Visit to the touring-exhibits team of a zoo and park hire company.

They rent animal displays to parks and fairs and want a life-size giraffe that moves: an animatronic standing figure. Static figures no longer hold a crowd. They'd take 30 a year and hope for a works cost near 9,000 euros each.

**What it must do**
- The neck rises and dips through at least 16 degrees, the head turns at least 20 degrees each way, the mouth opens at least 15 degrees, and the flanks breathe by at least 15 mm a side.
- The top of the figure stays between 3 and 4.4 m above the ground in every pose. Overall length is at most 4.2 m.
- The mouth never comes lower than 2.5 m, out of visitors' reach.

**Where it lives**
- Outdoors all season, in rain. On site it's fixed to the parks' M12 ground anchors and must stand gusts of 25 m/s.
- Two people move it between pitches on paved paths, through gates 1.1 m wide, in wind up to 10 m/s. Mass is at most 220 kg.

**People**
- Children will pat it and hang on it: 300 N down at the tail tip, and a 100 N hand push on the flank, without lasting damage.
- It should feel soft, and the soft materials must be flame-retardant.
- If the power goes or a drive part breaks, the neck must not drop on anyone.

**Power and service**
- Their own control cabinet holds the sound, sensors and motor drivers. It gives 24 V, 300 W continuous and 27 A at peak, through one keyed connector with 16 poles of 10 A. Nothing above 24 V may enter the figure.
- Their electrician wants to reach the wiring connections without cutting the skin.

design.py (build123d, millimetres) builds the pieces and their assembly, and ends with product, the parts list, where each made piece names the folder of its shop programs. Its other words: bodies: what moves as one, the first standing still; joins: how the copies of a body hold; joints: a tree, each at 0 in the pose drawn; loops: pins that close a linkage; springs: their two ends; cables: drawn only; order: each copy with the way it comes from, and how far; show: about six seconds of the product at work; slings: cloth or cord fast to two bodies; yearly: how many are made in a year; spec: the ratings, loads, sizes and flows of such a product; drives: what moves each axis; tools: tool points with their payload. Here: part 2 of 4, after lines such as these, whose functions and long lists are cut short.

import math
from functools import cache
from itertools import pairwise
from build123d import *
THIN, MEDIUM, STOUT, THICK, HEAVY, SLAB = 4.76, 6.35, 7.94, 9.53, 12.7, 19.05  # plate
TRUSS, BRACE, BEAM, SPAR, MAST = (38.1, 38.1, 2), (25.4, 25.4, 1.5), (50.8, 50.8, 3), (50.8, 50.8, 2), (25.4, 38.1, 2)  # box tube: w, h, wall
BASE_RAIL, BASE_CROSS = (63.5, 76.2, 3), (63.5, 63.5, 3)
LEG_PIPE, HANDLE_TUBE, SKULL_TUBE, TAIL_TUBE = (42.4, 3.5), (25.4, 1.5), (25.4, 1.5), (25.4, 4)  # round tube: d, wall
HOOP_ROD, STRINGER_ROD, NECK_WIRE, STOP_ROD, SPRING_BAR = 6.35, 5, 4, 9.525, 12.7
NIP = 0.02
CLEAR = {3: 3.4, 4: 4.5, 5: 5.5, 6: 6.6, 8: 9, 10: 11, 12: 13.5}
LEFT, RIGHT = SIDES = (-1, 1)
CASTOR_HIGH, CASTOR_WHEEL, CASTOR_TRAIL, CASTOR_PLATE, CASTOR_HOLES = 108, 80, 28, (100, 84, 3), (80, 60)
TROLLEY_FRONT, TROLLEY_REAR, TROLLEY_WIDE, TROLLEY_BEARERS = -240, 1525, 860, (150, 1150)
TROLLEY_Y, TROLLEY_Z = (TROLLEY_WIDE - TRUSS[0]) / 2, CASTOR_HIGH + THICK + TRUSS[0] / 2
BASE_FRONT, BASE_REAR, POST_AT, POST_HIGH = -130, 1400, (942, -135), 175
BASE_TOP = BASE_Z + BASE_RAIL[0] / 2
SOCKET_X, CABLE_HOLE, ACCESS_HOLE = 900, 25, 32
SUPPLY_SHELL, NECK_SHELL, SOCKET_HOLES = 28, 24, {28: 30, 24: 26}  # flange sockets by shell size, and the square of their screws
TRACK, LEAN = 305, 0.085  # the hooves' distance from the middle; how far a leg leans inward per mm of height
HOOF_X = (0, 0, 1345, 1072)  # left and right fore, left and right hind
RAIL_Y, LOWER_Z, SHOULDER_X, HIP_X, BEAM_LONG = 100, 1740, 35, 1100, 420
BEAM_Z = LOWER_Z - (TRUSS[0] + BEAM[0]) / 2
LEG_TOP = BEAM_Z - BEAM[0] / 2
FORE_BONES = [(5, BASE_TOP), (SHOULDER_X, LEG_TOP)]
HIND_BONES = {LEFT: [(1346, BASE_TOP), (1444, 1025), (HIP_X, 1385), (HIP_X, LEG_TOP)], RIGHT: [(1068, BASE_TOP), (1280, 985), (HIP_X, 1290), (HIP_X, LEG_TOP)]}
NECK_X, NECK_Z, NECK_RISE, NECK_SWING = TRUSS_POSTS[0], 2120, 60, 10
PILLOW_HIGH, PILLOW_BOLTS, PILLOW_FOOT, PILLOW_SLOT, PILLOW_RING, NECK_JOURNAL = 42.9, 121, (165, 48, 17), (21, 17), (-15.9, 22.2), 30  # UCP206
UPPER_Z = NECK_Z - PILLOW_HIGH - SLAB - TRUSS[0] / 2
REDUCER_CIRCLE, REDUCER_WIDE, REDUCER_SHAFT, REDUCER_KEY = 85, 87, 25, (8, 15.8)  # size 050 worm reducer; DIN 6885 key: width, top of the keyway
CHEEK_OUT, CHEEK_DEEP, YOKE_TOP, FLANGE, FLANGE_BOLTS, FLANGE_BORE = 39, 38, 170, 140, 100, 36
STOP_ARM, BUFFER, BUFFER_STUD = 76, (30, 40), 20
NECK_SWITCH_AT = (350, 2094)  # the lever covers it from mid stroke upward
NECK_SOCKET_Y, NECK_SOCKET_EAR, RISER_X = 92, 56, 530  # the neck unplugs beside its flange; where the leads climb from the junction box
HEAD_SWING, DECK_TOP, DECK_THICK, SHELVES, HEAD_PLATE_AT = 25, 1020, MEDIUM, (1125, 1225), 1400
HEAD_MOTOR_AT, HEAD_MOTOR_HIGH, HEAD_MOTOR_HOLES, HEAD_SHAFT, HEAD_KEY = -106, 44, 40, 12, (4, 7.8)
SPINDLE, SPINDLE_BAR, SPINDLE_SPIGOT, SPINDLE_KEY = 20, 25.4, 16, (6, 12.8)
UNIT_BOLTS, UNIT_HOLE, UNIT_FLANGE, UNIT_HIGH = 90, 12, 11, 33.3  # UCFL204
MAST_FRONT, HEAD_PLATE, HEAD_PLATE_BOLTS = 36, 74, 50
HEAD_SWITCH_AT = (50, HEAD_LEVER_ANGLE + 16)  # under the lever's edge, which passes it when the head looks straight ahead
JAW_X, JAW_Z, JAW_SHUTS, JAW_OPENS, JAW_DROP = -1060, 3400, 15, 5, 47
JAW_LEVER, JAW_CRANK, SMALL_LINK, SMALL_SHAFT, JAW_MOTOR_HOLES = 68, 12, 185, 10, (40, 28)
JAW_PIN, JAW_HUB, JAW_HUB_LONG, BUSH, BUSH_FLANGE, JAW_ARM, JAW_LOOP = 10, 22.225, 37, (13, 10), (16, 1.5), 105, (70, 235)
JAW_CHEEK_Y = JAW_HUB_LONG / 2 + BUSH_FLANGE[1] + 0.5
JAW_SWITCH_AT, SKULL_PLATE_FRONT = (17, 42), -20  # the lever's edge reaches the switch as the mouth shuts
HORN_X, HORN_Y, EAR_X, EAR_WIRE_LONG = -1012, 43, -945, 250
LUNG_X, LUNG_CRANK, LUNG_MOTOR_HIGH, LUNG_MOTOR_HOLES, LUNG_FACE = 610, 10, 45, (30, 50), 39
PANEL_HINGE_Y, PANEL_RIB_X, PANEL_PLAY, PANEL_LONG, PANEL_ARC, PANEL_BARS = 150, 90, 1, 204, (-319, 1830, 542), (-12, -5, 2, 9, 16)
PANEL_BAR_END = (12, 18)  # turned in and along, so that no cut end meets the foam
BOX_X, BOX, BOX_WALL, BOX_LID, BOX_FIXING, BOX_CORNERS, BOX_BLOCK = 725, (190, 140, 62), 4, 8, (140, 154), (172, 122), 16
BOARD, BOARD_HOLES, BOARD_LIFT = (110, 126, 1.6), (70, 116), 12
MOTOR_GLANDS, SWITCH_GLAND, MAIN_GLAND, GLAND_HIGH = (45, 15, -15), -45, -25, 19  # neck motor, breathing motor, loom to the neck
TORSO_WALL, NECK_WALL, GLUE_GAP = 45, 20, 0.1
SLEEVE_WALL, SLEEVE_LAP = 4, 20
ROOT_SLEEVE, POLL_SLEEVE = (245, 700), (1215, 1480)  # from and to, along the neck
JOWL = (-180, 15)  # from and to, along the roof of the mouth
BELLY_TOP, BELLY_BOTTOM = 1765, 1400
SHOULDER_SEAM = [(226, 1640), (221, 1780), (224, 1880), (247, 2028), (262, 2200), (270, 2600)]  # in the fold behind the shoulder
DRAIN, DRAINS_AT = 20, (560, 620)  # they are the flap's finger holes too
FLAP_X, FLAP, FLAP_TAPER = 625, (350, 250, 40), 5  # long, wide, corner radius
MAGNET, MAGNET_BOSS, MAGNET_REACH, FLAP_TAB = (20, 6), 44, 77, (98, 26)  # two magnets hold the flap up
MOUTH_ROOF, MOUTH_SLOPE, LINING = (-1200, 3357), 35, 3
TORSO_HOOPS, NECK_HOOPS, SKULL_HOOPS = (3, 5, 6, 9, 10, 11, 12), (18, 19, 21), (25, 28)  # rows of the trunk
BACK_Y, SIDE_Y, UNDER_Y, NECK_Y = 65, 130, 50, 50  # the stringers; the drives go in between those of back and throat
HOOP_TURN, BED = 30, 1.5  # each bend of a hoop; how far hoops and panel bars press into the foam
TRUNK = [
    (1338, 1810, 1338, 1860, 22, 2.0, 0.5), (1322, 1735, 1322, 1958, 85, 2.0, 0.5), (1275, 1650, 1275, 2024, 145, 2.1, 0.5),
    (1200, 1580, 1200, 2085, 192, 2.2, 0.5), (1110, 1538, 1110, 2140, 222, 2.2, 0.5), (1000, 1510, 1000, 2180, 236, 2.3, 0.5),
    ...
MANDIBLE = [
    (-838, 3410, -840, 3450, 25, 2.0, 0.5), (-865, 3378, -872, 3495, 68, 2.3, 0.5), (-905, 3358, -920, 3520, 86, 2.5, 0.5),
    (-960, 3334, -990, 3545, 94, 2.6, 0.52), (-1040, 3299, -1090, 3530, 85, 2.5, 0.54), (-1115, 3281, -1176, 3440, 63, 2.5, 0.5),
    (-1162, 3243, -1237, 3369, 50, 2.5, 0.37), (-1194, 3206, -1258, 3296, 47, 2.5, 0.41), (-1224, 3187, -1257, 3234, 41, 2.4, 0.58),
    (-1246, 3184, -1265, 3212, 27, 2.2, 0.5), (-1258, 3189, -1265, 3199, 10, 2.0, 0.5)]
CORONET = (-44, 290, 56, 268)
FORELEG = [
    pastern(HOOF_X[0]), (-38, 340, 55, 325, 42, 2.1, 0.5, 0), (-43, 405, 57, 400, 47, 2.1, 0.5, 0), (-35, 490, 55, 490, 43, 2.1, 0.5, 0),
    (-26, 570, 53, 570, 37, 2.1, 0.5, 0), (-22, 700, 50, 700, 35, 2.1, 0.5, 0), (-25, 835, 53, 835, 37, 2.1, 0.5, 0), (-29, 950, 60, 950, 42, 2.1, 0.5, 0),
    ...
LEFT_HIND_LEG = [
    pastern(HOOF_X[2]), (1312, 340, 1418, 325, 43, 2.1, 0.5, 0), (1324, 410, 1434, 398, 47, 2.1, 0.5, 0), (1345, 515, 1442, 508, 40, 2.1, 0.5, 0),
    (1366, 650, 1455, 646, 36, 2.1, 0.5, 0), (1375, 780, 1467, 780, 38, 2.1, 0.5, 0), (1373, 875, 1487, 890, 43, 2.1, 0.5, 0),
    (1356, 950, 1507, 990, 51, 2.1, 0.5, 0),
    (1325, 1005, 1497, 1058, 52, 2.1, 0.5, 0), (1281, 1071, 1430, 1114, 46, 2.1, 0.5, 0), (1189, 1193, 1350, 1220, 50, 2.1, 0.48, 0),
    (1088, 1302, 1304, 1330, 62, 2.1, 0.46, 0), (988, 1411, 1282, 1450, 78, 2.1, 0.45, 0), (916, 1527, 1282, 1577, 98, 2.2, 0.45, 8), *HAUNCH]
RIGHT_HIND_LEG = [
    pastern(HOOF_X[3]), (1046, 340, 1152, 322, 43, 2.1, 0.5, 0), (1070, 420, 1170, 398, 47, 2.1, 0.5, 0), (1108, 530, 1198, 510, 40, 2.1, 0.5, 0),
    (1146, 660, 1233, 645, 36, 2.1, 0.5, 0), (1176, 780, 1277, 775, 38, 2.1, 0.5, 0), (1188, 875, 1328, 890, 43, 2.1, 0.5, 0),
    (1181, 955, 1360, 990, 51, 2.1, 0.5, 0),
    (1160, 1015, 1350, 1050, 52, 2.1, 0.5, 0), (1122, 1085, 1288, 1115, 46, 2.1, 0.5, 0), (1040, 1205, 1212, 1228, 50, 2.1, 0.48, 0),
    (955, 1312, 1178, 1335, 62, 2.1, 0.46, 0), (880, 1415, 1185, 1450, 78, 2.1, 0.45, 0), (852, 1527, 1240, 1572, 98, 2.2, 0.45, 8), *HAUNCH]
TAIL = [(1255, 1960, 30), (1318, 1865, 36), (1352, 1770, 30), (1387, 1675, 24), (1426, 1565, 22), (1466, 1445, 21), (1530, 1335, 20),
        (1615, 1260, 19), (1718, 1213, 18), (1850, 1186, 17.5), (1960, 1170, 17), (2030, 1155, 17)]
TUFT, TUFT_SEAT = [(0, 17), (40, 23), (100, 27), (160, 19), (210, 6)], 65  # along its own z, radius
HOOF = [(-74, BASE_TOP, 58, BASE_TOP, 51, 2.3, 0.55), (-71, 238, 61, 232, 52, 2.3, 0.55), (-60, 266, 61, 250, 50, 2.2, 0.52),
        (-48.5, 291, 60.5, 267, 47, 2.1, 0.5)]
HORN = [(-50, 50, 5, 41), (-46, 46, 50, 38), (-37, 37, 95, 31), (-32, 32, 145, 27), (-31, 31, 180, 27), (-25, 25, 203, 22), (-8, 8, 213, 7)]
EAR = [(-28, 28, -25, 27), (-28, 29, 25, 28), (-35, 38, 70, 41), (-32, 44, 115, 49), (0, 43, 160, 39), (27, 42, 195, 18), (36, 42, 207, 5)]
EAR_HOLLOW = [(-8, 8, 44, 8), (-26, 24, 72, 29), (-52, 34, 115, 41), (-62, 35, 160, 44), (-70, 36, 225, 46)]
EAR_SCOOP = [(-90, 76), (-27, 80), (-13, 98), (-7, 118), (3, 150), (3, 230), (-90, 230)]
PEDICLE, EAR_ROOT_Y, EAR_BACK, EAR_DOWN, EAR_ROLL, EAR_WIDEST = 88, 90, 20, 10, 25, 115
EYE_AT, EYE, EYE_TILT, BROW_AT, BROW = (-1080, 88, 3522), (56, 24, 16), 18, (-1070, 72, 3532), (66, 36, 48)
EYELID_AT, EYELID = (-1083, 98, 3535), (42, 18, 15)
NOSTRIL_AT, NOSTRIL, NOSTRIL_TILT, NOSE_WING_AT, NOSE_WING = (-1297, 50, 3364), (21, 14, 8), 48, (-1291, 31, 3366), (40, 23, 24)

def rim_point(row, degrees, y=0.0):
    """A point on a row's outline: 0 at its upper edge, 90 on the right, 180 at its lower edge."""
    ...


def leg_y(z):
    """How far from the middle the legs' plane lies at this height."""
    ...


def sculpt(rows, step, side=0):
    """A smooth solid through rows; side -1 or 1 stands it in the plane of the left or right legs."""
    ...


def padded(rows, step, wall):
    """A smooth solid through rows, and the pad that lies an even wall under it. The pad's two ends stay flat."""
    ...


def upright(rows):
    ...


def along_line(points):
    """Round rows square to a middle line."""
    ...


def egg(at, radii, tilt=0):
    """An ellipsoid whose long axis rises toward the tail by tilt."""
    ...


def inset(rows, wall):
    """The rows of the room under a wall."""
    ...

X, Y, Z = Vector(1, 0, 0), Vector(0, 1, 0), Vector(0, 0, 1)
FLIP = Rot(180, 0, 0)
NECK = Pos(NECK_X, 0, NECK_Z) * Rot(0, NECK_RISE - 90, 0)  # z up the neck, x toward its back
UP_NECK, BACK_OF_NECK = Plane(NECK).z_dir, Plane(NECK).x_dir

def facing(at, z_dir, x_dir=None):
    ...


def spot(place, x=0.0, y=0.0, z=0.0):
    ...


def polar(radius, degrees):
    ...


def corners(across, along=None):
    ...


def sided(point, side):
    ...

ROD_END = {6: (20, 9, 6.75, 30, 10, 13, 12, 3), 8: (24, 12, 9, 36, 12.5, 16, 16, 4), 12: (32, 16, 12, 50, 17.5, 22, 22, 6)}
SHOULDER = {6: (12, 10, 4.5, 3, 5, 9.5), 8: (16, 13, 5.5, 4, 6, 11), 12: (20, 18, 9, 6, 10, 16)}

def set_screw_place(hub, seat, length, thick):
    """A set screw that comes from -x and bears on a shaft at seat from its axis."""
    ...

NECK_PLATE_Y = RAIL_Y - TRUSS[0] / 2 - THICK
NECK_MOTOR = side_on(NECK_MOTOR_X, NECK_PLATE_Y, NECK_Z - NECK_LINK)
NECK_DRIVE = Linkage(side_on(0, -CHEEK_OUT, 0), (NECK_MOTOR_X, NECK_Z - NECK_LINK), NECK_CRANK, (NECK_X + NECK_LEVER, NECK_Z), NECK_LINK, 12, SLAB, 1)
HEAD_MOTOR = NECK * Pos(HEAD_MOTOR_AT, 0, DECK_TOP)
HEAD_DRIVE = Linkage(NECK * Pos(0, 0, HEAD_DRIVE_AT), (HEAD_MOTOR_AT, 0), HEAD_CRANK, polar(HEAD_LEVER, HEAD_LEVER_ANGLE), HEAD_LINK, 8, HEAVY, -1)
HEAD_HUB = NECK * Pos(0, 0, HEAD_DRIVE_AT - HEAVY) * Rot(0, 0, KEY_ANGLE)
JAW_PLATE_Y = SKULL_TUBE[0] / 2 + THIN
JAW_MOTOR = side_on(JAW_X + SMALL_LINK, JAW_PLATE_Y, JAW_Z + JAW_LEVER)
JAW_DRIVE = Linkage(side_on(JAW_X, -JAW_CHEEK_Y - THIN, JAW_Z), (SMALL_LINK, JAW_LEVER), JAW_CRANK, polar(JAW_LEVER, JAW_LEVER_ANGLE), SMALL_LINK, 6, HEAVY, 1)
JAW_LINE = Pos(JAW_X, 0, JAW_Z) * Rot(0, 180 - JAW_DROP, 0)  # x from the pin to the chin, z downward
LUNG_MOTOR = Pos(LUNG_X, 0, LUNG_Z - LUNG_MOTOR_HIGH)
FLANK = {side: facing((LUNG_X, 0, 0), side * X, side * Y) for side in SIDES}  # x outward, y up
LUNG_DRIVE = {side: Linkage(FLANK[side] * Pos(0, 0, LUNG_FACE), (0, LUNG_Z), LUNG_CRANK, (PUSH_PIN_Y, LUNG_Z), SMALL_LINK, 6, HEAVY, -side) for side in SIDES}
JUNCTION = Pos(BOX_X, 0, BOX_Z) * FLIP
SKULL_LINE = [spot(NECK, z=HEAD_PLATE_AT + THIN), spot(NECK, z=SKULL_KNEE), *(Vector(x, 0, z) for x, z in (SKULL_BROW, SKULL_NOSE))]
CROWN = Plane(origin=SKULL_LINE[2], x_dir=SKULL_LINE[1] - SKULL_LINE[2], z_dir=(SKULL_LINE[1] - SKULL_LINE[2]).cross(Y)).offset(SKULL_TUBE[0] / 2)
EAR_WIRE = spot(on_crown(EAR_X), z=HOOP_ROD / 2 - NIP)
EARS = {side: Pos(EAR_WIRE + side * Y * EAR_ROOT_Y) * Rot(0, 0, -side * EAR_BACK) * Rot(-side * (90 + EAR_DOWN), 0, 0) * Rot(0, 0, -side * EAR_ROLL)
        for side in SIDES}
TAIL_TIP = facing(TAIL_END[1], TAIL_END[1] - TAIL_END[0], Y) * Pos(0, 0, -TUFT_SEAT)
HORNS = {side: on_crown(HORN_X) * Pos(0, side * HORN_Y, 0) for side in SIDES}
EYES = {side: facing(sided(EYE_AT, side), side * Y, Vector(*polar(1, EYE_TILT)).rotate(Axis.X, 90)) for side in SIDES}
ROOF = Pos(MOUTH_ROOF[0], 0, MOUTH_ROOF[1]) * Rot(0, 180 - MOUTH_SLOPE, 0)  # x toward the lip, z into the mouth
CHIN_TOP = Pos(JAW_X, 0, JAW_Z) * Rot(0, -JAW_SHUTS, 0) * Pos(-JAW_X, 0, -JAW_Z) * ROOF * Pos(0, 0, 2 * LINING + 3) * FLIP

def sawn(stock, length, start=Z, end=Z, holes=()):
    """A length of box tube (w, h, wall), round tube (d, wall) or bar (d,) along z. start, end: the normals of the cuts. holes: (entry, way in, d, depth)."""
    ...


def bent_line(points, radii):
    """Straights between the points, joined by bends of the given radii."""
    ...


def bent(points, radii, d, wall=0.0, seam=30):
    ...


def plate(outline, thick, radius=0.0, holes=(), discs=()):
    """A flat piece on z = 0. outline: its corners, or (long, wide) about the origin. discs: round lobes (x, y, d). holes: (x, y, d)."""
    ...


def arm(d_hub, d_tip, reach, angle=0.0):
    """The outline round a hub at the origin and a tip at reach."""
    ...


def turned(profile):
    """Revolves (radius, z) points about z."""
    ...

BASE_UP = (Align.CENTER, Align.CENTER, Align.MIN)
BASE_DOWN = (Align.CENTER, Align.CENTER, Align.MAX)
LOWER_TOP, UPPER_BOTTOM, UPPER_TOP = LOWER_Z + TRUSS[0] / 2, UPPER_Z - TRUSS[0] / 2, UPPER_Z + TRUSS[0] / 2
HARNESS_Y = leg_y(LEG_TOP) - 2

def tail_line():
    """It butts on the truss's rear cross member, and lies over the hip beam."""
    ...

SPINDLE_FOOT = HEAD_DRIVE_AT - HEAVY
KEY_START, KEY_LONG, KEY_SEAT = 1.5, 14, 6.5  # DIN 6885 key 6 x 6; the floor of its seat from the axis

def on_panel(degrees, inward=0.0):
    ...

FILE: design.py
def panel_bar_line():
    half = [(0, PANEL_LONG / 2), (-PANEL_BAR_END[0], PANEL_LONG / 2 + PANEL_BAR_END[1])]
    return [Vector(x, 0, end * z) for end in SIDES for x, z in half[::end]], [13, 13]


def make_panel_bar():
    return bent(*panel_bar_line(), HOOP_ROD)


# ---------------------------------------------------------------- the cage of rod that carries the foam
def hoop_rod(k):
    return HOOP_ROD if k <= TORSO_HOOPS[-1] else NECK_WIRE


@cache
def hoop_row(k):
    return inset(TRUNK, (TORSO_WALL if k <= TORSO_HOOPS[-1] else NECK_WALL) + hoop_rod(k) / 2 - BED)[k]


def hoop_place(k, side):
    """x from the hoop's lower end to its upper end, y outward."""
    ax, az, bx, bz = hoop_row(k)[:4]
    up = Vector(bx - ax, 0, bz - az).normalized()
    return facing((ax, 0, az), up.cross(side * Y), up)


@cache
def hoop_line(k):
    """Half a hoop: seven straights that touch the row's outline, with six equal turns between them."""
    own = Plane(hoop_place(k, RIGHT))
    outline = [own.to_local_coords(rim_point(hoop_row(k), a)) for a in range(181)]
    normals = [Vector(*polar(1, HOOP_TURN * n)) for n in range(180 // HOOP_TURN + 1)]
    touches = [max(outline, key=normal.dot) for normal in normals]
    points, radii = [Vector(round(touches[0].X), 0)], []
    for (m, n), (p, q) in zip(pairwise(normals), pairwise(touches)):
        a, b, det = round(m.dot(p)), round(n.dot(q)), m.cross(n).Z
        points.append(Vector((a * n.Y - b * m.Y) / det, (b * m.X - a * n.X) / det))
        room = min((points[-1] - p).length, (points[-1] - q).length) - (2 if min(p.Y, q.Y) < 1 else 1) * hoop_rod(k) - 1
        radii.append(max(5 * math.floor(room / math.tan(math.radians(HOOP_TURN / 2)) / 5), 10))
    return [*points, Vector(round(touches[-1].X), 0)], radii


def half_hoop(k):
    return bent(*hoop_line(k), hoop_rod(k))


def hoop_wire(k):
    return bent_line(*hoop_line(k)).moved(hoop_place(k, RIGHT))


@cache
def stringer_line(hoops, y, upper):
    """A rod in the plane y that lies on the outside of these hoops, along their upper or lower side."""
    wires = [hoop_wire(k) for k in hoops]
    outs = [Plane(hoop_place(k, RIGHT)).x_dir * (1 if upper else -1) for k in hoops]
    marks = [min((w @ (n / 200 + 0.5 * (not upper)) for n in range(101)), key=lambda p: abs(p.Y - y)) for w in wires]
    marks = [Vector(p.X, y, p.Z) + out * 20 for p, out in zip(marks, outs)]
    for _ in range(14):
        points = [marks[0] + (marks[0] - marks[1]).normalized() * 12, *marks[1:-1], marks[-1] + (marks[-1] - marks[-2]).normalized() * 12]
        line = bent_line(points, radii := [12 * STRINGER_ROD] * (len(hoops) - 2))
        marks = [p - out * (line.distance_to(w) - (STRINGER_ROD + hoop_rod(k)) / 2 + NIP) for p, out, w, k in zip(marks, outs, wires, hoops)]
    return [p - Y * y for p in points], radii


SADDLE, NAPE = (7, 8), (20,)  # rows without a hoop, where the stringers follow the hollows of back and neck
STRINGERS = {  # rows, y, upper side
    "Back stringer": (tuple(sorted(TORSO_HOOPS + SADDLE)), BACK_Y, True), "Loin stringer": (tuple(sorted(TORSO_HOOPS[1:5] + SADDLE)), SIDE_Y, True),
    "Breast stringer": (TORSO_HOOPS[3:], UNDER_Y, False), "Groin stringer": (TORSO_HOOPS[:3], UNDER_Y, False),
    "Paunch stringer": (TORSO_HOOPS[1:5], SIDE_Y, False),
    "Nape stringer": (tuple(sorted(NECK_HOOPS + NAPE)), NECK_Y, True), "Throat stringer": (NECK_HOOPS, NECK_Y, False)}


def stringer(name):
    return bent(*stringer_line(*STRINGERS[name]), STRINGER_ROD)


@cache
def stay(k, through, normal):
    """A straight rod along y lies on a face of the frame and against hoop k: its x and z, and how far out it meets the hoop."""
    d, own, normal = max(hoop_rod(k), STRINGER_ROD), Plane(hoop_place(k, RIGHT)), Vector(normal)
    start = own.origin + own.z_dir * ((d + hoop_rod(k)) / 2 - NIP)
    at = start + own.x_dir * ((Vector(through) - start).dot(normal) + d / 2 - NIP) / own.x_dir.dot(normal)
    wire = hoop_wire(k)
    return at, min((wire @ (n / 200) for n in range(201)), key=lambda p: abs((p - at).dot(own.x_dir))).Y


LOWER_STAYS = [(k, (0, 0, LOWER_Z - TRUSS[0] / 2), (0, 0, -1)) for k in TORSO_HOOPS[1:6]]
UPPER_STAYS = [(k, (0, 0, UPPER_TOP), (0, 0, 1)) for k in TORSO_HOOPS[2:6]]
WIRE_STAY_ROWS = [  # on the front of the spar, the back of the mast, and the front and the top of the skull beam
    *((k, tuple(spot(NECK, -SPAR[0] / 2)), tuple(-BACK_OF_NECK)) for k in NECK_HOOPS[:2]), (NECK_HOOPS[2], tuple(spot(NECK, MAST_FRONT + MAST[0])), tuple(BACK_OF_NECK)),
    (SKULL_HOOPS[0], tuple(spot(NECK, -SKULL_TUBE[0] / 2)), tuple(-BACK_OF_NECK)), (SKULL_HOOPS[1], tuple(CROWN.origin), tuple(CROWN.z_dir))]
STAYS, WIRE_STAYS = (75, 110, 135), (195, 185, 120, 145, 155)
STAY_ROWS = ([LOWER_STAYS[4], UPPER_STAYS[0]], [LOWER_STAYS[0], LOWER_STAYS[1], LOWER_STAYS[3], *UPPER_STAYS[1:]], [LOWER_STAYS[2]])  # by length
FLAP_TABS = [Pos(hoop_wire(k) @ 1 + Z * (HOOP_ROD / 2 - NIP)) * Rot(0, 0, turn) * Pos(MAGNET_REACH, 0)
             for k, turn in ((TORSO_HOOPS[3], 0), (TORSO_HOOPS[2], 180))]  # their undersides, over the magnets


def stay_places(n):
    """The stays of one length run inward from just outside their hoops."""
    return [facing(stay(*row)[0] + Y * side * (stay(*row)[1] + 5), -side * Y) for row in STAY_ROWS[n] for side in SIDES]


def wire_stay_place(n):
    return facing(stay(*WIRE_STAY_ROWS[n])[0] - Y * WIRE_STAYS[n] / 2, Y)


def make_flap_tab():
    long, half = FLAP_TAB[0], FLAP_TAB[1] / 2
    return plate([(half - long, -half), (half, -half), (half, half), (half - long, half)], THIN, 5)


def make_rump_hoop():
    return half_hoop(TORSO_HOOPS[0])


def make_hip_hoop():
    return half_hoop(TORSO_HOOPS[1])


def make_loin_hoop():
    return half_hoop(TORSO_HOOPS[2])


def make_rib_hoop():
    return half_hoop(TORSO_HOOPS[3])


def make_girth_hoop():
    return half_hoop(TORSO_HOOPS[4])


def make_withers_hoop():
    return half_hoop(TORSO_HOOPS[5])


def make_chest_hoop():
    return half_hoop(TORSO_HOOPS[6])


def make_neck_hoop_a():
    return half_hoop(NECK_HOOPS[0])


def make_neck_hoop_b():
    return half_hoop(NECK_HOOPS[1])


def make_neck_hoop_c():
    return half_hoop(NECK_HOOPS[2])


def make_skull_hoop_a():
    return half_hoop(SKULL_HOOPS[0])


def make_skull_hoop_b():
    return half_hoop(SKULL_HOOPS[1])


def make_back_stringer():
    return stringer("Back stringer")


def make_loin_stringer():
    return stringer("Loin stringer")


def make_breast_stringer():
    return stringer("Breast stringer")


def make_groin_stringer():
    return stringer("Groin stringer")


def make_paunch_stringer():
    return stringer("Paunch stringer")


def make_nape_stringer():
    return stringer("Nape stringer")


def make_throat_stringer():
    return stringer("Throat stringer")


def make_short_stay():
    return sawn((HOOP_ROD,), STAYS[0])


def make_middle_stay():
    return sawn((HOOP_ROD,), STAYS[1])


def make_long_stay():
    return sawn((HOOP_ROD,), STAYS[2])


def make_wire_stay_a():
    return sawn((STRINGER_ROD,), WIRE_STAYS[0])


def make_wire_stay_b():
    return sawn((STRINGER_ROD,), WIRE_STAYS[1])


def make_wire_stay_c():
    return sawn((STRINGER_ROD,), WIRE_STAYS[2])


def make_wire_stay_d():
    return sawn((STRINGER_ROD,), WIRE_STAYS[3])


def make_wire_stay_e():
    return sawn((STRINGER_ROD,), WIRE_STAYS[4])


# ---------------------------------------------------------------- foam
# A form is what a piece is cut from: its outer body, all that lies beyond its parting face, and its hollows.
FAR = 9000


def above(place):
    return Solid.make_box(FAR, FAR, FAR, Plane(place * Pos(-FAR / 2, -FAR / 2)))


def up_neck(at):
    return above(NECK * Pos(0, 0, at))


def down_neck(at):
    return above(NECK * Pos(0, 0, at) * FLIP)


def prism(points, way):
    return Solid.extrude(Face(Wire.make_polygon(points)), way)


def peg(place, d, length):
    return Solid.make_cylinder(d / 2, length, Plane(place))


def foam(body, beyond, hollows):
    with BuildPart() as piece:
        add(body)
        for tool in [*beyond, *hollows]:
            add(tool, mode=Mode.SUBTRACT)
    return piece.part


def mirrored(form):
    body, beyond, hollows = form
    return body.mirror(Plane.XZ), [s.mirror(Plane.XZ) for s in beyond], [s.mirror(Plane.XZ) for s in hollows]


RIGHT_HALF = facing((0, 0, 0), Y)


@cache
def torso():
    return sculpt(TRUNK[:18], 50).cut(up_neck(ROOT_SLEEVE[0] + SLEEVE_LAP)).cut(rebate(root_sleeve_form(), NECK))


@cache
def torso_room():
    return sculpt(inset(TRUNK[2:17], TORSO_WALL), 50)


@cache
def legs(side):
    """The fore and the hind leg of a side. Like all that follows they stand on the left, and are mirrored for the right."""
    return [sculpt(FORELEG, 35, LEFT), sculpt(LEFT_HIND_LEG if side == LEFT else RIGHT_HIND_LEG, 35, LEFT)]


def bores(side):
    """The seats of the fore and the hind leg's pipes, with room for the beads at their knees."""
    seats = []
    for bones in (FORE_BONES, HIND_BONES[side]):
        points = [Vector(x, -leg_y(z), z) for x, z in bones]
        knees = [Solid.make_sphere(LEG_PIPE[0] / 2 + 5, Plane(p, x_dir=(0, 1, 0.3), z_dir=(0, -0.3, 1)).rotated((0, 25, 0))) for p in points[1:-1]]
        seats.append([*knees, *(peg(facing(a, b - a, (b - a).cross(X + Y)), LEG_PIPE[0] + 2 * GLUE_GAP, (b - a).length + 3) for a, b in pairwise(points))])
    return seats


def beam_pockets():
    return [Solid.make_box(BEAM[0] + 6, BEAM_LONG + 4, 135, Plane((x - BEAM[0] / 2 - 3, -BEAM_LONG / 2 - 2, LEG_TOP - 1))) for x in (SHOULDER_X, HIP_X)]


def tail_seat():
    return bent(*tail_line(), TAIL_TUBE[0] + 2 * GLUE_GAP)


def belly_edge(side):
    """Where a flank parts from the belly, seen from ahead: up the legs' plane, then in to the middle."""
    knee = BELLY_TOP - 20
    return [Vector(-FAR / 2, side * leg_y(0), 0), Vector(-FAR / 2, side * leg_y(knee), knee), Vector(-FAR / 2, 0, BELLY_TOP)]


def between_flanks():
    return prism([*belly_edge(LEFT), *belly_edge(RIGHT)[1::-1]], X * FAR)


@cache
def tail():
    return sculpt(along_line(TAIL), 30)


def beside_left_side():
    return prism([*belly_edge(LEFT), *(Vector(-FAR / 2, y, z) for y, z in ((0, FAR), (FAR, FAR), (FAR, 0)))], X * FAR)


def shoulder_zone():
    with BuildPart() as zone:
        with BuildSketch(Plane.XZ):
            with BuildLine():
                Spline(*SHOULDER_SEAM)
                Polyline(SHOULDER_SEAM[-1], (-FAR, SHOULDER_SEAM[-1][1]), (-FAR, 0), (SHOULDER_SEAM[0][0], 0), SHOULDER_SEAM[0])
            make_face()
        extrude(amount=TROLLEY_WIDE, both=True)
    return zone.solid()


def shoulder_form():
    """Half the chest and withers, with the outer half of a foreleg."""
    return torso().fuse(legs(LEFT)[0]) & shoulder_zone(), [beside_left_side()], [torso_room(), *bores(LEFT)[0], beam_pockets()[0]]


def make_left_shoulder():
    return foam(*shoulder_form())


def make_right_shoulder():
    return foam(*mirrored(shoulder_form()))


def panel_pad():
    """A thickening of the flank that the bars of the breathing panel lie on with their whole length."""
    low, high = (on_panel(a)[1] for a in (PANEL_BARS[0] - 5, PANEL_BARS[-1] + 2))
    with BuildPart() as cushion:
        with BuildSketch(Plane((LUNG_X, -PANEL_HINGE_Y, (low + high) / 2), x_dir=X, z_dir=-Y)):
            RectangleRounded(PANEL_LONG + 10, high - low, 10)
        extrude(amount=PANEL_HINGE_Y, taper=-10)
        with Locations(FLANK[LEFT] * Pos(*PANEL_ARC[:2])):
            Cylinder(PANEL_ARC[2] + HOOP_ROD / 2 - BED, 3 * PANEL_LONG, mode=Mode.SUBTRACT)
    return cushion.solid()


def flank_form(side):
    """Half the torso with the outer half of a hind leg and the root of the tail."""
    body = torso().fuse(legs(side)[1], tail().cut(above(Pos(0, 0, BELLY_TOP - 30) * FLIP))).cut(shoulder_zone())
    return body, [beside_left_side()], [torso_room().cut(panel_pad()), *bores(side)[1], beam_pockets()[1], tail_seat()]


def make_left_flank():
    return foam(*flank_form(LEFT))


def make_right_flank():
    return foam(*mirrored(flank_form(RIGHT)))


def flap_room():
    """It narrows inward, so that the flap comes out downward."""
    with BuildPart() as room:
        with BuildSketch(Plane((FLAP_X, 0, BELLY_BOTTOM))):
            RectangleRounded(*FLAP)
        extrude(amount=150, taper=FLAP_TAPER)
    return room.solid()


def belly_form():
    body = torso().fuse(*legs(LEFT)).fuse(*(leg.mirror(Plane.XZ) for leg in legs(RIGHT))).cut(above(Pos(0, 0, BELLY_BOTTOM) * FLIP))
    around = above(Location()).cut(between_flanks())
    return body, [around], [torso_room(), *(leg[-1] for leg in bores(LEFT)), *(leg[-1].mirror(Plane.XZ) for leg in bores(RIGHT)), *beam_pockets(), flap_room()]


def make_belly():
    return foam(*belly_form())


def flap_form():
    bosses = [peg(tab * Pos(0, 0, -1) * FLIP, MAGNET_BOSS, TORSO_WALL) for tab in FLAP_TABS]
    pockets = [peg(tab * Pos(0, 0, -MAGNET[1]), MAGNET[0] + 2 * GLUE_GAP, 2 * MAGNET[1]) for tab in FLAP_TABS]
    around = above(Pos(0, 0, BELLY_BOTTOM)).cut(flap_room().cut(torso_room().cut(*bosses)))
    return torso(), [around], [*pockets, *(peg(Pos(x, 0, BELLY_BOTTOM), DRAIN, 150) for x in DRAINS_AT)]


def make_belly_flap():
    return foam(*flap_form())


def inner_leg_form(side, which):
    outside = above(facing((0, -TRACK, BASE_TOP), (0, -1, LEAN)))
    return legs(side)[which].cut(above(Pos(0, 0, BELLY_BOTTOM))), [outside], bores(side)[which]


def make_left_inner_foreleg():
    return foam(*inner_leg_form(LEFT, 0))


def make_right_inner_foreleg():
    return foam(*mirrored(inner_leg_form(RIGHT, 0)))


def make_left_inner_hind_leg():
    return foam(*inner_leg_form(LEFT, 1))


def make_right_inner_hind_leg():
    return foam(*mirrored(inner_leg_form(RIGHT, 1)))


HOOVES = [Pos(x, side * leg_y((CORONET[1] + CORONET[3]) / 2)) for x, side in zip(HOOF_X, SIDES * 2)]


def claw_form():
    """The left half of a cloven hoof."""
    cleft = prism([(-85, -8, 200), (-85, 8, 200), (-52, 0.5, 200), (-52, -0.5, 200)], Z * 110)
    return sculpt(HOOF, 8), [above(RIGHT_HALF)], [cleft, peg(Pos(5, 0, BASE_TOP - 5), LEG_PIPE[0] + 22, 90)]


def make_left_claw():
    return foam(*claw_form())


def make_right_claw():
    return foam(*mirrored(claw_form()))


def tail_form():
    return (tail() & between_flanks()).cut(above(TAIL_TIP), torso()), [above(RIGHT_HALF)], [tail_seat()]


def make_left_tail_half():
    return foam(*tail_form())


def make_right_tail_half():
    return foam(*mirrored(tail_form()))


def tuft_form():
    return sculpt([(-r, z, r, z, r, 2.0, 0.5) for z, r in TUFT], 15), [], [peg(Location(), TAIL_TUBE[0] + 2 * GLUE_GAP, TUFT_SEAT + 1)]


def make_tail_tuft():
    return foam(*tuft_form())


def neck_form():
    body = sculpt(TRUNK[16:24], 50).cut(down_neck(ROOT_SLEEVE[1] - SLEEVE_LAP), up_neck(POLL_SLEEVE[0] + SLEEVE_LAP))
    body = body.cut(rebate(root_sleeve_form(), NECK), rebate(poll_sleeve_form(), NECK))
    return body, [above(RIGHT_HALF)], [sculpt(inset(TRUNK, NECK_WALL)[16:24], 50)]


def make_left_neck_half():
    return foam(*neck_form())


def make_right_neck_half():
    return foam(*mirrored(neck_form()))


@cache
def skull():
    return sculpt(TRUNK[21:], 20)


@cache
def mandible():
    return sculpt(MANDIBLE, 15)


def below_roof(start):
    """All that lies under the roof of the mouth, from start toward the lip."""
    return Solid.make_box(FAR, FAR, FAR, Plane(ROOF * Pos(start, -FAR / 2)))


def almond(long, high):
    with BuildSketch() as outline:
        with BuildLine():
            ThreePointArc((-long / 2, 0), (0, high / 2), (long / 2, 0))
            ThreePointArc((long / 2, 0), (0, -high / 2), (-long / 2, 0))
        make_face()
        fillet(outline.vertices(), 2)
    return outline.sketch


def head_form():
    pedicle = sculpt(upright(HORN), 12).cut(above(Pos(0, 0, PEDICLE))).moved(HORNS[LEFT])
    body = skull().cut(down_neck(POLL_SLEEVE[1] - SLEEVE_LAP)).cut(rebate(poll_sleeve_form(), NECK))
    body = body.fuse(pedicle, egg(sided(BROW_AT, LEFT), BROW, EYE_TILT), egg(sided(NOSE_WING_AT, LEFT), NOSE_WING, NOSTRIL_TILT))
    body = body.fuse(egg(sided(EYELID_AT, LEFT), EYELID, EYE_TILT)).fuse(mandible()).cut(below_roof(JOWL[0]))
    socket = Solid.extrude(almond(EYE[0] + 1, EYE[1] + 0.6).face(), Z * 40).moved(EYES[LEFT])
    body = body.cut(socket, egg(sided(NOSTRIL_AT, LEFT), NOSTRIL, NOSTRIL_TILT), peg(HORNS[LEFT], 6.2, 120))
    nose = SKULL_LINE[3] - SKULL_LINE[2]
    seats = [peg(facing(SKULL_LINE[2], nose, Y), SKULL_TUBE[0] + 2 * GLUE_GAP, nose.length + 2),
             peg(facing(EAR_WIRE - Y * 130, Y), HOOP_ROD + 2 * GLUE_GAP, 260)]
    return body, [above(RIGHT_HALF)], [sculpt(inset(TRUNK[21:31], NECK_WALL), 25), *seats]


def make_left_head_half():
    return foam(*head_form())


def make_right_head_half():
    return foam(*mirrored(head_form()))


def chin_form():
    slot = Solid.make_box(JAW_LOOP[1] - JAW_ARM + 4, 2 * JAW_CHEEK_Y + 0.4, HOOP_ROD + 2 * GLUE_GAP,
                          Plane(JAW_LINE * Pos(JAW_ARM, -JAW_CHEEK_Y - 0.2, -HOOP_ROD / 2 - GLUE_GAP)))
    return (mandible() & below_roof(JOWL[1] - SLEEVE_LAP)).cut(above(CHIN_TOP)).cut(rebate(jowl_form(), ROOF)), [above(RIGHT_HALF)], [slot]


def make_left_chin_half():
    return foam(*chin_form())


def make_right_chin_half():
    return foam(*mirrored(chin_form()))


def horn_form():
    return sculpt(upright(HORN), 12), [above(Pos(0, 0, PEDICLE) * FLIP)], [peg(Location(), 6 + 2 * GLUE_GAP, 118)]


def make_horn():
    return foam(*horn_form())


def ear_form():
    wire = peg(facing(EAR_WIRE, -Y), HOOP_ROD + 2 * GLUE_GAP, EAR_WIRE_LONG / 2 + 1)
    return sculpt(upright(EAR), 14).cut(*(s.moved(EARS[LEFT].inverse()) for s in (skull(), wire))), [], [sculpt(upright(EAR_HOLLOW), 14),
            prism([(x, -99, z) for x, z in EAR_SCOOP], Y * 198)]


def make_left_ear():
    return foam(*ear_form())


def make_right_ear():
    return foam(*mirrored(ear_form()))


def make_eye():
    with BuildPart() as eye:
        extrude(almond(*EYE[:2]), EYE[2] + 1)
        with Locations((0, 0, EYE[2] - 45)):
            Sphere(45, rotation=(0, 90, 0), mode=Mode.INTERSECT)
    return eye.part


def make_palate():
    return plate([(24, -38), (100, -38), (140, -22), (140, 22), (100, 38), (24, 38)], LINING, 8)


def make_tongue():
    return plate([(26, -34), (80, -30), (106, -16), (106, 16), (80, 30), (26, 34)], LINING, 8)


def make_teeth():
    """Six lower incisors on one gum."""
    with BuildPart() as teeth:
        with BuildSketch():
            with BuildLine():
                gum = CenterArc((0, 0), 30, -48, 96)
            SlotArc(gum, 7)
        extrude(amount=1.5)
        with PolarLocations(30, 6, -40, 96):
            Box(4, 7, 5.5, align=BASE_UP)
        fillet(teeth.edges().group_by(Axis.Z)[-1], 1.2)
    return teeth.part


# ---------------------------------------------------------------- free hide over the axes
# Four-way stretch fabric with a thin back of sponge, drawn over a pad and brushed with silicone, which sets it in that shape.
# A sleeve's form is its outer body, its pad, and the zone that it is trimmed to.
def sleeve_form(rows, step, place, zone):
    return [shape.moved(place.inverse()) for shape in (*padded(rows, step, SLEEVE_WALL), zone)]


def rebate(form, place):
    """What the foam gives up where a sleeve laps it."""
    return form[2].cut(form[1]).moved(place)


def sleeve(body, under, zone):
    with BuildPart() as hide:
        add(body)
        add(zone, mode=Mode.INTERSECT)
        add(under, mode=Mode.SUBTRACT)
    return hide.part


@cache
def root_sleeve_form():
    """From the shoulders to the middle of the neck; it bends, and stretches by a seventh, as the neck rises and dips."""
    return sleeve_form(TRUNK[13:20], 35, NECK, up_neck(ROOT_SLEEVE[0]) & down_neck(ROOT_SLEEVE[1]))


def make_root_sleeve():
    return sleeve(*root_sleeve_form())


@cache
def poll_sleeve_form():
    """Behind the skull; it twists as the head turns."""
    return sleeve_form(TRUNK[20:26], 30, NECK, up_neck(POLL_SLEEVE[0]) & down_neck(POLL_SLEEVE[1]))


def make_poll_sleeve():
    return sleeve(*poll_sleeve_form())


@cache
def jowl_form():
    """From the cheeks to the chin; at the corners of the mouth it folds as the jaw shuts, and stretches by a third as it gapes."""
    return sleeve_form(MANDIBLE[2:8], 20, ROOF, below_roof(JOWL[0]).cut(below_roof(JOWL[1])))


def make_jowl():
    return sleeve(*jowl_form())


# ---------------------------------------------------------------- bought parts
HEADS = {3: (5.5, 2.5), 4: (7, 3), 5: (8.5, 4), 6: (10, 5), 8: (13, 6), 10: (16, 8), 12: (18, 10), 14: (21, 12)}  # ISO 4762: head, key
NUT_FLATS = {5: 8, 6: 10, 8: 13, 10: 16, 12: 18}


def with_socket(profile, key, deep):
    with BuildPart() as screw:
        add(turned(profile))
        with BuildSketch(Plane.XY.offset(profile[-1][1])):
            RegularPolygon(key / 2, 6, major_radius=False)
        extrude(amount=-deep, mode=Mode.SUBTRACT)
    return screw.part


@cache
def make_cap_screw(d, length):
    r, head = d / 2, HEADS[d][0] / 2
    return with_socket([(0, -length), (r - 0.5, -length), (r, 0.5 - length), (r, 0), (head, 0), (head, 0.9 * d), (head - 0.1 * d, d), (0, d)],
                       HEADS[d][1], 0.55 * d)


@cache
def make_set_screw(d, length):
    return with_socket([(0, -length), (d / 2 - 0.6, -length), (d / 2, 0.6 - length), (d / 2, 0), (0, 0)], d / 2, 0.45 * d)


@cache
def make_shoulder_screw(size, length=None):
    long, head, high, key, thread, tail = SHOULDER[size]
    top, r = (length or long) + 0.25, size / 2 - 0.02
    return with_socket([(0, -tail), (thread / 2 - 0.5, -tail), (thread / 2, 0.5 - tail), (thread / 2, 0), (r, 0), (r, top), (head / 2, top),
                        (head / 2, top + high), (0, top + high)], key, high / 2)


def make_tapping_screw():
    return turned([(0, -9.5), (0.3, -9.5), (1.45, -7.2), (1.45, 0), (2.75, 0), (2.75, 1.4), (1.8, 2.4), (0, 2.4)])


@cache
def make_nut(d, high, collar=0):
    with BuildPart() as nut:
        with BuildSketch():
            RegularPolygon(NUT_FLATS[d] / 2, 6, major_radius=False)
        extrude(amount=high)
        if collar:
            Cylinder(NUT_FLATS[d] / 2 - 0.5, high + collar, align=BASE_UP)
        Hole(d / 2)
    return nut.part


WASHERS = {12: (6.5, 12), 14: (7.5, 14)}  # ISO 7089: inner and outer radius


def make_washer(d):
    return turned([(WASHERS[d][0], 0), (WASHERS[d][1], 0), (WASHERS[d][1], 2.5), (WASHERS[d][0], 2.5)])


def make_magnet():
    return turned([(0, -MAGNET[1]), (MAGNET[0] / 2, -MAGNET[1]), (MAGNET[0] / 2, 0), (0, 0)])


def make_threaded_rod(d, length):
    return turned([(0, -length), (d / 2 - 0.6, -length), (d / 2, 0.6 - length), (d / 2, 0), (0, 0)])


def make_clip():
    with BuildPart() as clip:
        Cylinder(8, 1, align=BASE_UP)
        Hole(4)
        Box(10, 6.5, 3, align=(Align.MIN, Align.CENTER, Align.CENTER), mode=Mode.SUBTRACT)
    return clip.part


def make_key():
    with BuildPart() as key:
        with BuildSketch():
            SlotOverall(KEY_LONG - 0.1, SPINDLE_KEY[0] - 0.02)
        extrude(amount=SPINDLE_KEY[0])
    return key.part


def make_jaw_bush():
    bore, r, flange = JAW_PIN / 2 + 0.02, BUSH[0] / 2 + 0.02, BUSH_FLANGE[0] / 2
    return turned([(bore, -BUSH[1]), (r - 0.4, -BUSH[1]), (r, 0.8 - BUSH[1]), (r, 0), (flange, 0), (flange, BUSH_FLANGE[1]), (bore, BUSH_FLANGE[1])])


@cache
def make_rod_end(size):
    eye, ball, wide, reach, shank, collar, deep, _ = ROD_END[size]
    with BuildPart() as end:
        Cylinder(eye / 2, wide)
        Cylinder(size / 2 + 2, ball)
        with Locations(facing((reach, 0, 0), -X)):
            Cylinder(shank / 2, reach - eye / 2 + 1, align=BASE_UP)
            Cylinder(collar / 2, size / 2 + 1, align=BASE_UP)
            Cylinder(size / 2, deep, align=BASE_UP, mode=Mode.SUBTRACT)
        Hole(size / 2 + 0.01)
    return end.part


def make_castor_plate():
    with BuildPart() as top:
        add(plate(CASTOR_PLATE[:2], CASTOR_PLATE[2], 8, [(x, y, CLEAR[8]) for x, y in corners(*CASTOR_HOLES)]).moved(Pos(0, 0, -CASTOR_PLATE[2])))
        Cylinder(31, 12, align=BASE_DOWN)
        Hole(7.05)
    return top.part


CASTOR_AXLE = (-CASTOR_TRAIL, 0, CASTOR_WHEEL / 2 - CASTOR_HIGH)


def make_castor_fork():
    x, _, z = CASTOR_AXLE
    with BuildPart() as fork:
        with BuildSketch(Plane.XZ):
            Polygon((-30, -14), (x - 14, z), (x - 4, z - 12), (x + 12, z - 8), (26, -26), (26, -14), align=None)
        extrude(amount=20, both=True)
        with Locations((0, 0, -20)):
            Box(200, 34, 100, align=BASE_DOWN, mode=Mode.SUBTRACT)
        with Locations((0, 0, -20)):
            Cylinder(31, 7.9, align=BASE_UP)
            Cylinder(7, 18, align=BASE_UP)
        with BuildSketch(Plane.XZ):  # brake pedal
            Polygon((20, -20), (42, -26), (60, -52), (66, -52), (46, -21), (20, -15), align=None)
        extrude(amount=14, both=True)
        with Locations(facing(CASTOR_AXLE, Y)):
            Cylinder(6, 50)
    return fork.part


def make_castor_wheel():
    r = CASTOR_WHEEL / 2
    half = [(6.05, 16.8), (12, 16.8), (12, 9), (r - 11, 9), (r - 9, 15), (r - 3, 15), (r, 11)]
    return turned([(x, -z) for x, z in half] + half[::-1])


RING_SCREWS = {"pillow": (NECK_JOURNAL / 2, 21, 17.2), "flange": (SPINDLE / 2, 15, 28.8)}  # bore and outer radius of the inner ring, height of its set screw

def inner_ring(kind, start, end):
    bore, outer, screw = RING_SCREWS[kind]
    with BuildPart() as ring:
        add(turned([(bore, start), (outer, start), (outer, end), (bore, end)]))
        with Locations(facing((0, 0, screw), -X)):
            Cylinder(3, outer + 1, align=BASE_UP, mode=Mode.SUBTRACT)
    return ring.part


def make_pillow_block():
    long, wide, foot = PILLOW_FOOT
    with BuildPart() as block:
        with BuildSketch():
            Circle(40)
            Polygon((-46, -PILLOW_HIGH), (46, -PILLOW_HIGH), (40, 0), (-40, 0), align=None)
        extrude(amount=13, both=True)
        with BuildSketch(Plane.XZ.offset(PILLOW_HIGH)):
            RectangleRounded(long, wide, 14)
            with GridLocations(PILLOW_BOLTS, 0, 2, 1):
                SlotOverall(*PILLOW_SLOT, mode=Mode.SUBTRACT)
        extrude(amount=-foot)
        Hole(RING_SCREWS["pillow"][1] + 0.05)
    return block.part


def make_pillow_insert():
    return inner_ring("pillow", *PILLOW_RING)


def make_flange_unit():
    with BuildPart() as unit:
        for angle in (90, 270):
            extrude(arm(60, 23, UNIT_BOLTS / 2, angle), UNIT_FLANGE)
        Cylinder(29, 25.5, align=BASE_UP)
        Hole(RING_SCREWS["flange"][1] + 0.05)
        with GridLocations(0, UNIT_BOLTS, 1, 2):
            Hole(UNIT_HOLE / 2)
    return unit.part


def make_flange_insert():
    return inner_ring("flange", 2.3, UNIT_HIGH)


def make_buffer():
    return turned([(0, -BUFFER_STUD), (4, -BUFFER_STUD), (4, 0), (BUFFER[0] / 2, 0), (BUFFER[0] / 2, BUFFER[1]), (0, BUFFER[1])])


REDUCER_BOLTS = [polar(REDUCER_CIRCLE / 2, 45 + 90 * k) for k in range(4)]
MOTOR_SOCKETS = {  # the mouth of each motor's M12 socket; x is the way its lead leaves
    "neck": facing((-53, -130, 43.5), X, Z), "head": facing((70, 42, 22), Y, -X), "jaw": facing((108, 0, -17.5), X, -Y), "breathing": facing((-35, 8, 160), -X, -Y)}
MOTOR_PLUG, SWITCH_PLUG = 12, 8
HEAD_MOTOR_BOLTS, LUNG_MOTOR_BOLTS = corners(HEAD_MOTOR_HOLES), corners(*LUNG_MOTOR_HOLES)
JAW_MOTOR_BOLTS = [(8 + x, y) for x, y in corners(*JAW_MOTOR_HOLES)]


def make_neck_motor():
    """Size 050 worm reducer."""
    mid = REDUCER_WIDE / 2
    with BuildPart() as motor:
        with BuildSketch(Plane.XY.offset(5)):
            with Locations((0, 12)):
                RectangleRounded(120, 144, 10)
            with Locations((-103, 58)):
                RectangleRounded(56, 97, 8)
        extrude(amount=REDUCER_WIDE - 10)
        Cylinder(52, REDUCER_WIDE, align=BASE_UP)
        with Locations(facing((-55, 50, mid), -X)):
            Cylinder(30, 25, align=BASE_UP)
        with Locations(facing((-103, 12, mid), -Y)):
            Cylinder(38, 162, align=BASE_UP)
        with Locations(MOTOR_SOCKETS["neck"]):
            Cylinder(MOTOR_PLUG / 2, 16, align=BASE_DOWN)
        Hole(REDUCER_SHAFT / 2 + 0.05)
        with Locations(*REDUCER_BOLTS):
            Cylinder(4, 14, align=BASE_UP, mode=Mode.SUBTRACT)
    return motor.part


def output_shaft(d, start, thick, key=None, flats=()):
    """In its crank's frame: a key on the +x side, or flats (side, from, to)."""
    with BuildPart() as shaft:
        r, end = d / 2 - 0.01, thick - 0.7
        add(turned([(0, start), (r - 0.5, start), (r, start + 0.5), (r, end - 0.5), (r - 0.5, end), (0, end)]))
        if key:
            Box(key[1] - 0.3, key[0] - 0.04, end - 1, align=(Align.MIN, Align.CENTER, Align.MIN))
        for side, a, b in flats:
            with Locations((side * (d - 1), 0, a)):
                Box(d, d, b - a, align=BASE_UP, mode=Mode.SUBTRACT)
    return shaft.part


def make_neck_motor_shaft():
    return output_shaft(REDUCER_SHAFT, -(NECK_PLATE_Y + CHEEK_OUT - SLAB) + 2, SLAB, REDUCER_KEY)


def make_head_motor():
    with BuildPart() as motor:
        with BuildSketch():
            with Locations((6, 0)):
                RectangleRounded(76, 60, 8)
        extrude(amount=HEAD_MOTOR_HIGH)
        with Locations(facing((40, 9, 22), X)):
            Cylinder(21, 80, align=BASE_UP)
        with Locations(MOTOR_SOCKETS["head"]):
            Cylinder(MOTOR_PLUG / 2, 16, align=BASE_DOWN)
        with Locations((0, 0, HEAD_MOTOR_HIGH)):
            Hole(HEAD_SHAFT / 2 + 0.05, 30)
        with Locations(*HEAD_MOTOR_BOLTS):
            Cylinder(2.5, 10, align=BASE_UP, mode=Mode.SUBTRACT)
    return motor.part


def make_head_motor_shaft():
    return output_shaft(HEAD_SHAFT, DECK_TOP + HEAD_MOTOR_HIGH - 29.9 - SPINDLE_FOOT, HEAVY, HEAD_KEY)


def make_jaw_motor():
    with BuildPart() as motor:
        with BuildSketch():
            with Locations((8, 0)):
                RectangleRounded(56, 40, 6)
        extrude(amount=-35)
        with Locations(facing((30, 0, -17.5), X)):
            Cylinder(16.5, 66, align=BASE_UP)
        with Locations(MOTOR_SOCKETS["jaw"]):
            Cylinder(MOTOR_PLUG / 2, 16, align=BASE_DOWN)
        Hole(SMALL_SHAFT / 2 + 0.05, 28)
        with Locations(*JAW_MOTOR_BOLTS):
            Hole(2, 10)
    return motor.part


def make_jaw_motor_shaft():
    return output_shaft(SMALL_SHAFT, -(JAW_PLATE_Y + JAW_CHEEK_Y + THIN - HEAVY) - 27.9, HEAVY, flats=[(-1, -1, HEAVY)])


def make_breathing_motor():
    with BuildPart() as motor:
        Box(46, 70, 85, align=BASE_UP)
        fillet(motor.edges().filter_by(Axis.X).group_by(Axis.Z)[-1], 10)
        with Locations((0, 8, 80)):
            Cylinder(22.5, 95, align=BASE_UP)
        with Locations(MOTOR_SOCKETS["breathing"]):
            Cylinder(MOTOR_PLUG / 2, 16, align=BASE_DOWN)
        with Locations(facing((0, 0, LUNG_MOTOR_HIGH), X)):
            Hole(SMALL_SHAFT / 2 + 0.05)
        with Locations(*LUNG_MOTOR_BOLTS):
            Cylinder(3, 12, align=BASE_UP, mode=Mode.SUBTRACT)
    return motor.part


def make_breathing_motor_shaft():
    far = HEAVY - 2 * LUNG_FACE
    return output_shaft(SMALL_SHAFT, far + 0.7, HEAVY, flats=[(-1, -1, HEAVY), (1, far, far + HEAVY + 1)])


SWITCH_LONG, SWITCH_GAP = 65, 1.5


def make_home_switch():
    """Its sensing face is at z = 0, and its other end is the socket."""
    return turned([(0, -SWITCH_LONG), (3.4, -SWITCH_LONG), (4, 0.6 - SWITCH_LONG), (4, -0.6), (3.4, 0), (0, 0)])


@cache
def make_gland(d, cable):
    with BuildPart() as gland:
        add(turned([(0, -8), (d / 2, -8), (d / 2, 5.5), (d / 2 + 2.4, 5.5), (d / 2 + 2.4, d / 2 + 11), (d / 2, d / 2 + 16), (0, d / 2 + 16)]))
        with BuildSketch():
            RegularPolygon(d / 2 + 1.5, 6, major_radius=False)
        extrude(amount=3.5)
        Hole(cable / 2 + 0.1)
    return gland.part


def make_grommet():
    r, wall = CABLE_HOLE / 2, BEAM[2]
    return turned([(9.5, -wall - 2), (r, -wall - 2), (r + 1, -wall - 1), (r + 1, -wall), (r, -wall), (r, 0), (r + 2, 0), (r + 2, 2), (9.5, 2)])


SOCKET_HIGH, SOCKET_DEEP, NECK_PLUG_LONG = 18, 20, 42


def make_socket(shell):
    r, square = shell / 2, SOCKET_HOLES[shell]
    with BuildPart() as socket:
        add(plate((square + 7, square + 7), 3, 3, [(x, y, CLEAR[3]) for x, y in corners(square)]))
        add(turned([(0, -SOCKET_DEEP), (r, -SOCKET_DEEP), (r, SOCKET_HIGH), (r - 2.5, SOCKET_HIGH), (r - 2.5, 5), (0, 5)]))
        with Locations((0, 0, 5)):
            with PolarLocations(5, 4):
                Cylinder(1.25, 10, align=BASE_UP)
        with Locations((0, r - 3, 5)):  # polarising key
            Box(2.5, 3, 12, align=BASE_UP)
    return socket.part


def make_neck_plug():
    """About the mouth of its socket, like the other plugs."""
    r = NECK_SHELL / 2
    return turned([(0, 0), (r, 0), (r, -9), (r + 3, -9), (r + 3, 10), (r, 12), (r, NECK_PLUG_LONG - 14), (7, NECK_PLUG_LONG), (0, NECK_PLUG_LONG)])


def plug_tail(d):
    return (2.5 * d, 0, d)


def make_angled_plug(d):
    with BuildPart() as plug:
        add(turned([(0, 0), (d / 2, 0), (d / 2, -0.6 * d), (0.7 * d, -0.6 * d), (0.7 * d, 1.7 * d), (0, 1.7 * d)]))
        with Locations(facing(plug_tail(d), -X)):
            Cylinder(0.55 * d, plug_tail(d)[0], align=BASE_UP)
    return plug.part


def make_tube_plug():
    with BuildPart() as cap:
        with BuildSketch():
            RectangleRounded(*TRUSS[:2], 2 * TRUSS[2])
        extrude(amount=4)
        with BuildSketch():
            RectangleRounded(TRUSS[0] - 2 * TRUSS[2] + 0.04, TRUSS[1] - 2 * TRUSS[2] + 0.04, TRUSS[2])
            Rectangle(28, 28, mode=Mode.SUBTRACT)
        extrude(amount=-14)
    return cap.part


MOTOR_ENTRIES = [facing((-BOX[0] / 2, y, GLAND_HIGH), -X, Z) for y in MOTOR_GLANDS]
SWITCH_ENTRY, MAIN_ENTRY = facing((-BOX[0] / 2, SWITCH_GLAND, GLAND_HIGH), -X, Z), facing((BOX[0] / 2, MAIN_GLAND, GLAND_HIGH), X, Z)
ENTRIES = [*((place, 16) for place in MOTOR_ENTRIES), (SWITCH_ENTRY, 12), (MAIN_ENTRY, 20)]


def box_room(grow=0.0):
    """The sealed room; the lid's screws stand in blocks outside it."""
    with BuildSketch() as room:
        Rectangle(BOX[0] - 2 * (BOX_WALL - grow), BOX[1] - 2 * (BOX_WALL - grow))
        with Locations(*corners(*BOX[:2])):
            RectangleRounded(2 * (BOX_BLOCK - grow), 2 * (BOX_BLOCK - grow), 7 - grow, mode=Mode.SUBTRACT)
    return room.sketch


def make_junction_box():
    with BuildPart() as box:
        with BuildSketch():
            RectangleRounded(*BOX[:2], 8)
        extrude(amount=BOX[2])
        with BuildSketch():  # fixing lugs, outside the sealed room
            with GridLocations(BOX_FIXING[0], 0, 2, 1):
                SlotCenterToCenter(BOX_FIXING[1], 14, rotation=90)
        extrude(amount=BOX_WALL)
        with BuildSketch(Plane.XY.offset(BOX_WALL)):
            add(box_room())
        extrude(amount=BOX[2], mode=Mode.SUBTRACT)
        with Locations(*corners(*BOARD_HOLES)):
            Cylinder(3.5, BOARD_LIFT, align=BASE_UP)
        for points, z, d, deep in ((corners(*BOARD_HOLES), BOARD_LIFT, 2.2, 10), (corners(*BOX_CORNERS), BOX[2], 4, 12),
                                   (corners(*BOX_FIXING), BOX_WALL, CLEAR[4], BOX_WALL)):
            with Locations(*((x, y, z) for x, y in points)):
                Hole(d / 2, deep)
        for place, d in ENTRIES:
            with Locations(place):
                Hole(d / 2, BOX_WALL + 1)
    return box.part


GASKET, GASKET_GROOVE = (1.7, 2), (2.6, 1.6)  # wide, high: squeezed by a fifth


def rim_band(wide):
    with BuildSketch() as band:
        add(box_room((BOX_WALL + wide) / 2))
        add(box_room((BOX_WALL - wide) / 2), mode=Mode.SUBTRACT)
    return band.sketch


def make_box_lid():
    with BuildPart() as lid:
        add(plate(BOX[:2], BOX_LID, 8, [(x, y, CLEAR[4]) for x, y in corners(*BOX_CORNERS)]))
        extrude(box_room(), BOX_LID - BOX_WALL, mode=Mode.SUBTRACT)
        extrude(rim_band(GASKET_GROOVE[0]), GASKET_GROOVE[1], mode=Mode.SUBTRACT)
    return lid.part


def make_lid_gasket():
    with BuildPart() as gasket:
        extrude(rim_band(GASKET[0]), GASKET[1])
    return gasket.part


# ---------------------------------------------------------------- the junction board
BOARD_PLACE = JUNCTION * Pos(0, 0, BOARD_LIFT)
POWER_TERMINAL_X, TERMINAL_X, PLUG_HIGH = 39, 47, 7  # the neck motor's two plugs, and the others


def make_junction_board():
    return plate(BOARD[:2], BOARD[2], 3, [(x, y, 3.2) for x, y in corners(*BOARD_HOLES)])


# ---------------------------------------------------------------- places of fittings
def along_x(x, y, z):
    return facing((x, y, z), X, Z)


def across(x, length, z):
    return facing((x, -length / 2, z), Y, Z)


def over(place, points, z=0.0, turn=Location()):
    return [place * Pos(x, y, z) * turn for x, y in points]


PILLOWS = [facing((NECK_X, side * RAIL_Y, NECK_Z), side * Y, -side * X) for side in SIDES]
PILLOW_WASHERS = [Pos(NECK_X + x, y, NECK_Z - PILLOW_HIGH + PILLOW_FOOT[2]) for x, y in corners(PILLOW_BOLTS, 2 * RAIL_Y)]
UNITS = [NECK * Pos(0, 0, s + MEDIUM) for s in SHELVES]
UNIT_EARS = [(0, side * UNIT_BOLTS / 2) for side in SIDES]
PANEL_PINS = [FLANK[side] * Pos(PANEL_HINGE_Y, UPPER_Z) * turn * Pos(0, 0, PANEL_RIB_X) for side in SIDES for turn in (Location(), FLIP)]
SMALL_DRIVES = [JAW_DRIVE, LUNG_DRIVE[LEFT], LUNG_DRIVE[RIGHT]]
SWITCHES = [facing((NECK_SWITCH_AT[0], CHEEK_OUT + SWITCH_GAP, NECK_SWITCH_AT[1]), -Y, X), NECK * Pos(*polar(*HEAD_SWITCH_AT), SPINDLE_FOOT - SWITCH_GAP) * Rot(0, 0, 180),
            facing((JAW_X + JAW_SWITCH_AT[0], SWITCH_GAP - JAW_CHEEK_Y, JAW_Z + JAW_SWITCH_AT[1]), -Y, X + Z)]
SWITCH_SEATS = (NECK_PLATE_Y + THICK - CHEEK_OUT, SPINDLE_FOOT - DECK_TOP + DECK_THICK, JAW_PLATE_Y + JAW_CHEEK_Y)  # from what each senses to the back of its plate
SWITCH_PLUGS = [switch * Pos(0, 0, -SWITCH_LONG) * FLIP for switch in SWITCHES]
MOTOR_PLUGS = [motor * socket for motor, socket in zip((NECK_MOTOR, HEAD_MOTOR, JAW_MOTOR, LUNG_MOTOR), MOTOR_SOCKETS.values())]
NECK_SOCKET = NECK * Pos(0, NECK_SOCKET_Y, YOKE_TOP) * FLIP
NECK_PLUG = NECK_SOCKET * Pos(0, 0, SOCKET_HIGH)
HIP_GROMMET = Pos(HIP_X, HARNESS_Y, BEAM_Z + BEAM[0] / 2)
TUBE_PLUGS = [Pos(*POST_AT, BASE_TOP + POST_HIGH), *(facing((x, side * TROLLEY_Y, TROLLEY_Z), end * X, Z) for end,
                                                     x in zip(SIDES, (TROLLEY_FRONT, TROLLEY_REAR)) for side in SIDES)]
BUFFERS = [Pos(NECK_X + x, y, UPPER_BOTTOM) for x, y in corners(2 * STOP_ARM, 2 * CHEEK_OUT - THICK)]
LEG_GROMMETS = [HIP_GROMMET, HIP_GROMMET * Pos(0, 0, BEAM[2] - BEAM[0]), Pos(HIND_BONES[RIGHT][0][0], TRACK, BASE_TOP - BASE_RAIL[2]) * FLIP]
CRANK_SCREWS = {
    "neck": set_screw_place(NECK_DRIVE.crank, REDUCER_SHAFT / 2, 12, SLAB), "head": set_screw_place(HEAD_DRIVE.crank, HEAD_SHAFT / 2, 10, HEAVY),
    "lever": set_screw_place(HEAD_HUB, SPINDLE / 2, 10, HEAVY), "jaw": set_screw_place(JAW_DRIVE.crank, SMALL_SHAFT / 2 - 1, 10, HEAVY),
    **{side: set_screw_place(LUNG_DRIVE[side].crank, SMALL_SHAFT / 2 - 1, 10, HEAVY) for side in SIDES}}
INSERT_SCREWS = [set_screw_place(place, RING_SCREWS[kind][0], 6, 2 * RING_SCREWS[kind][2]) for kind, places in (("pillow", PILLOWS), ("flange", UNITS))
                 for place in places]

if __name__ == "__main__":
    def at(places, piece):
        return [place * piece for place in places]

    def both(k):
        return [hoop_place(k, side) for side in SIDES]
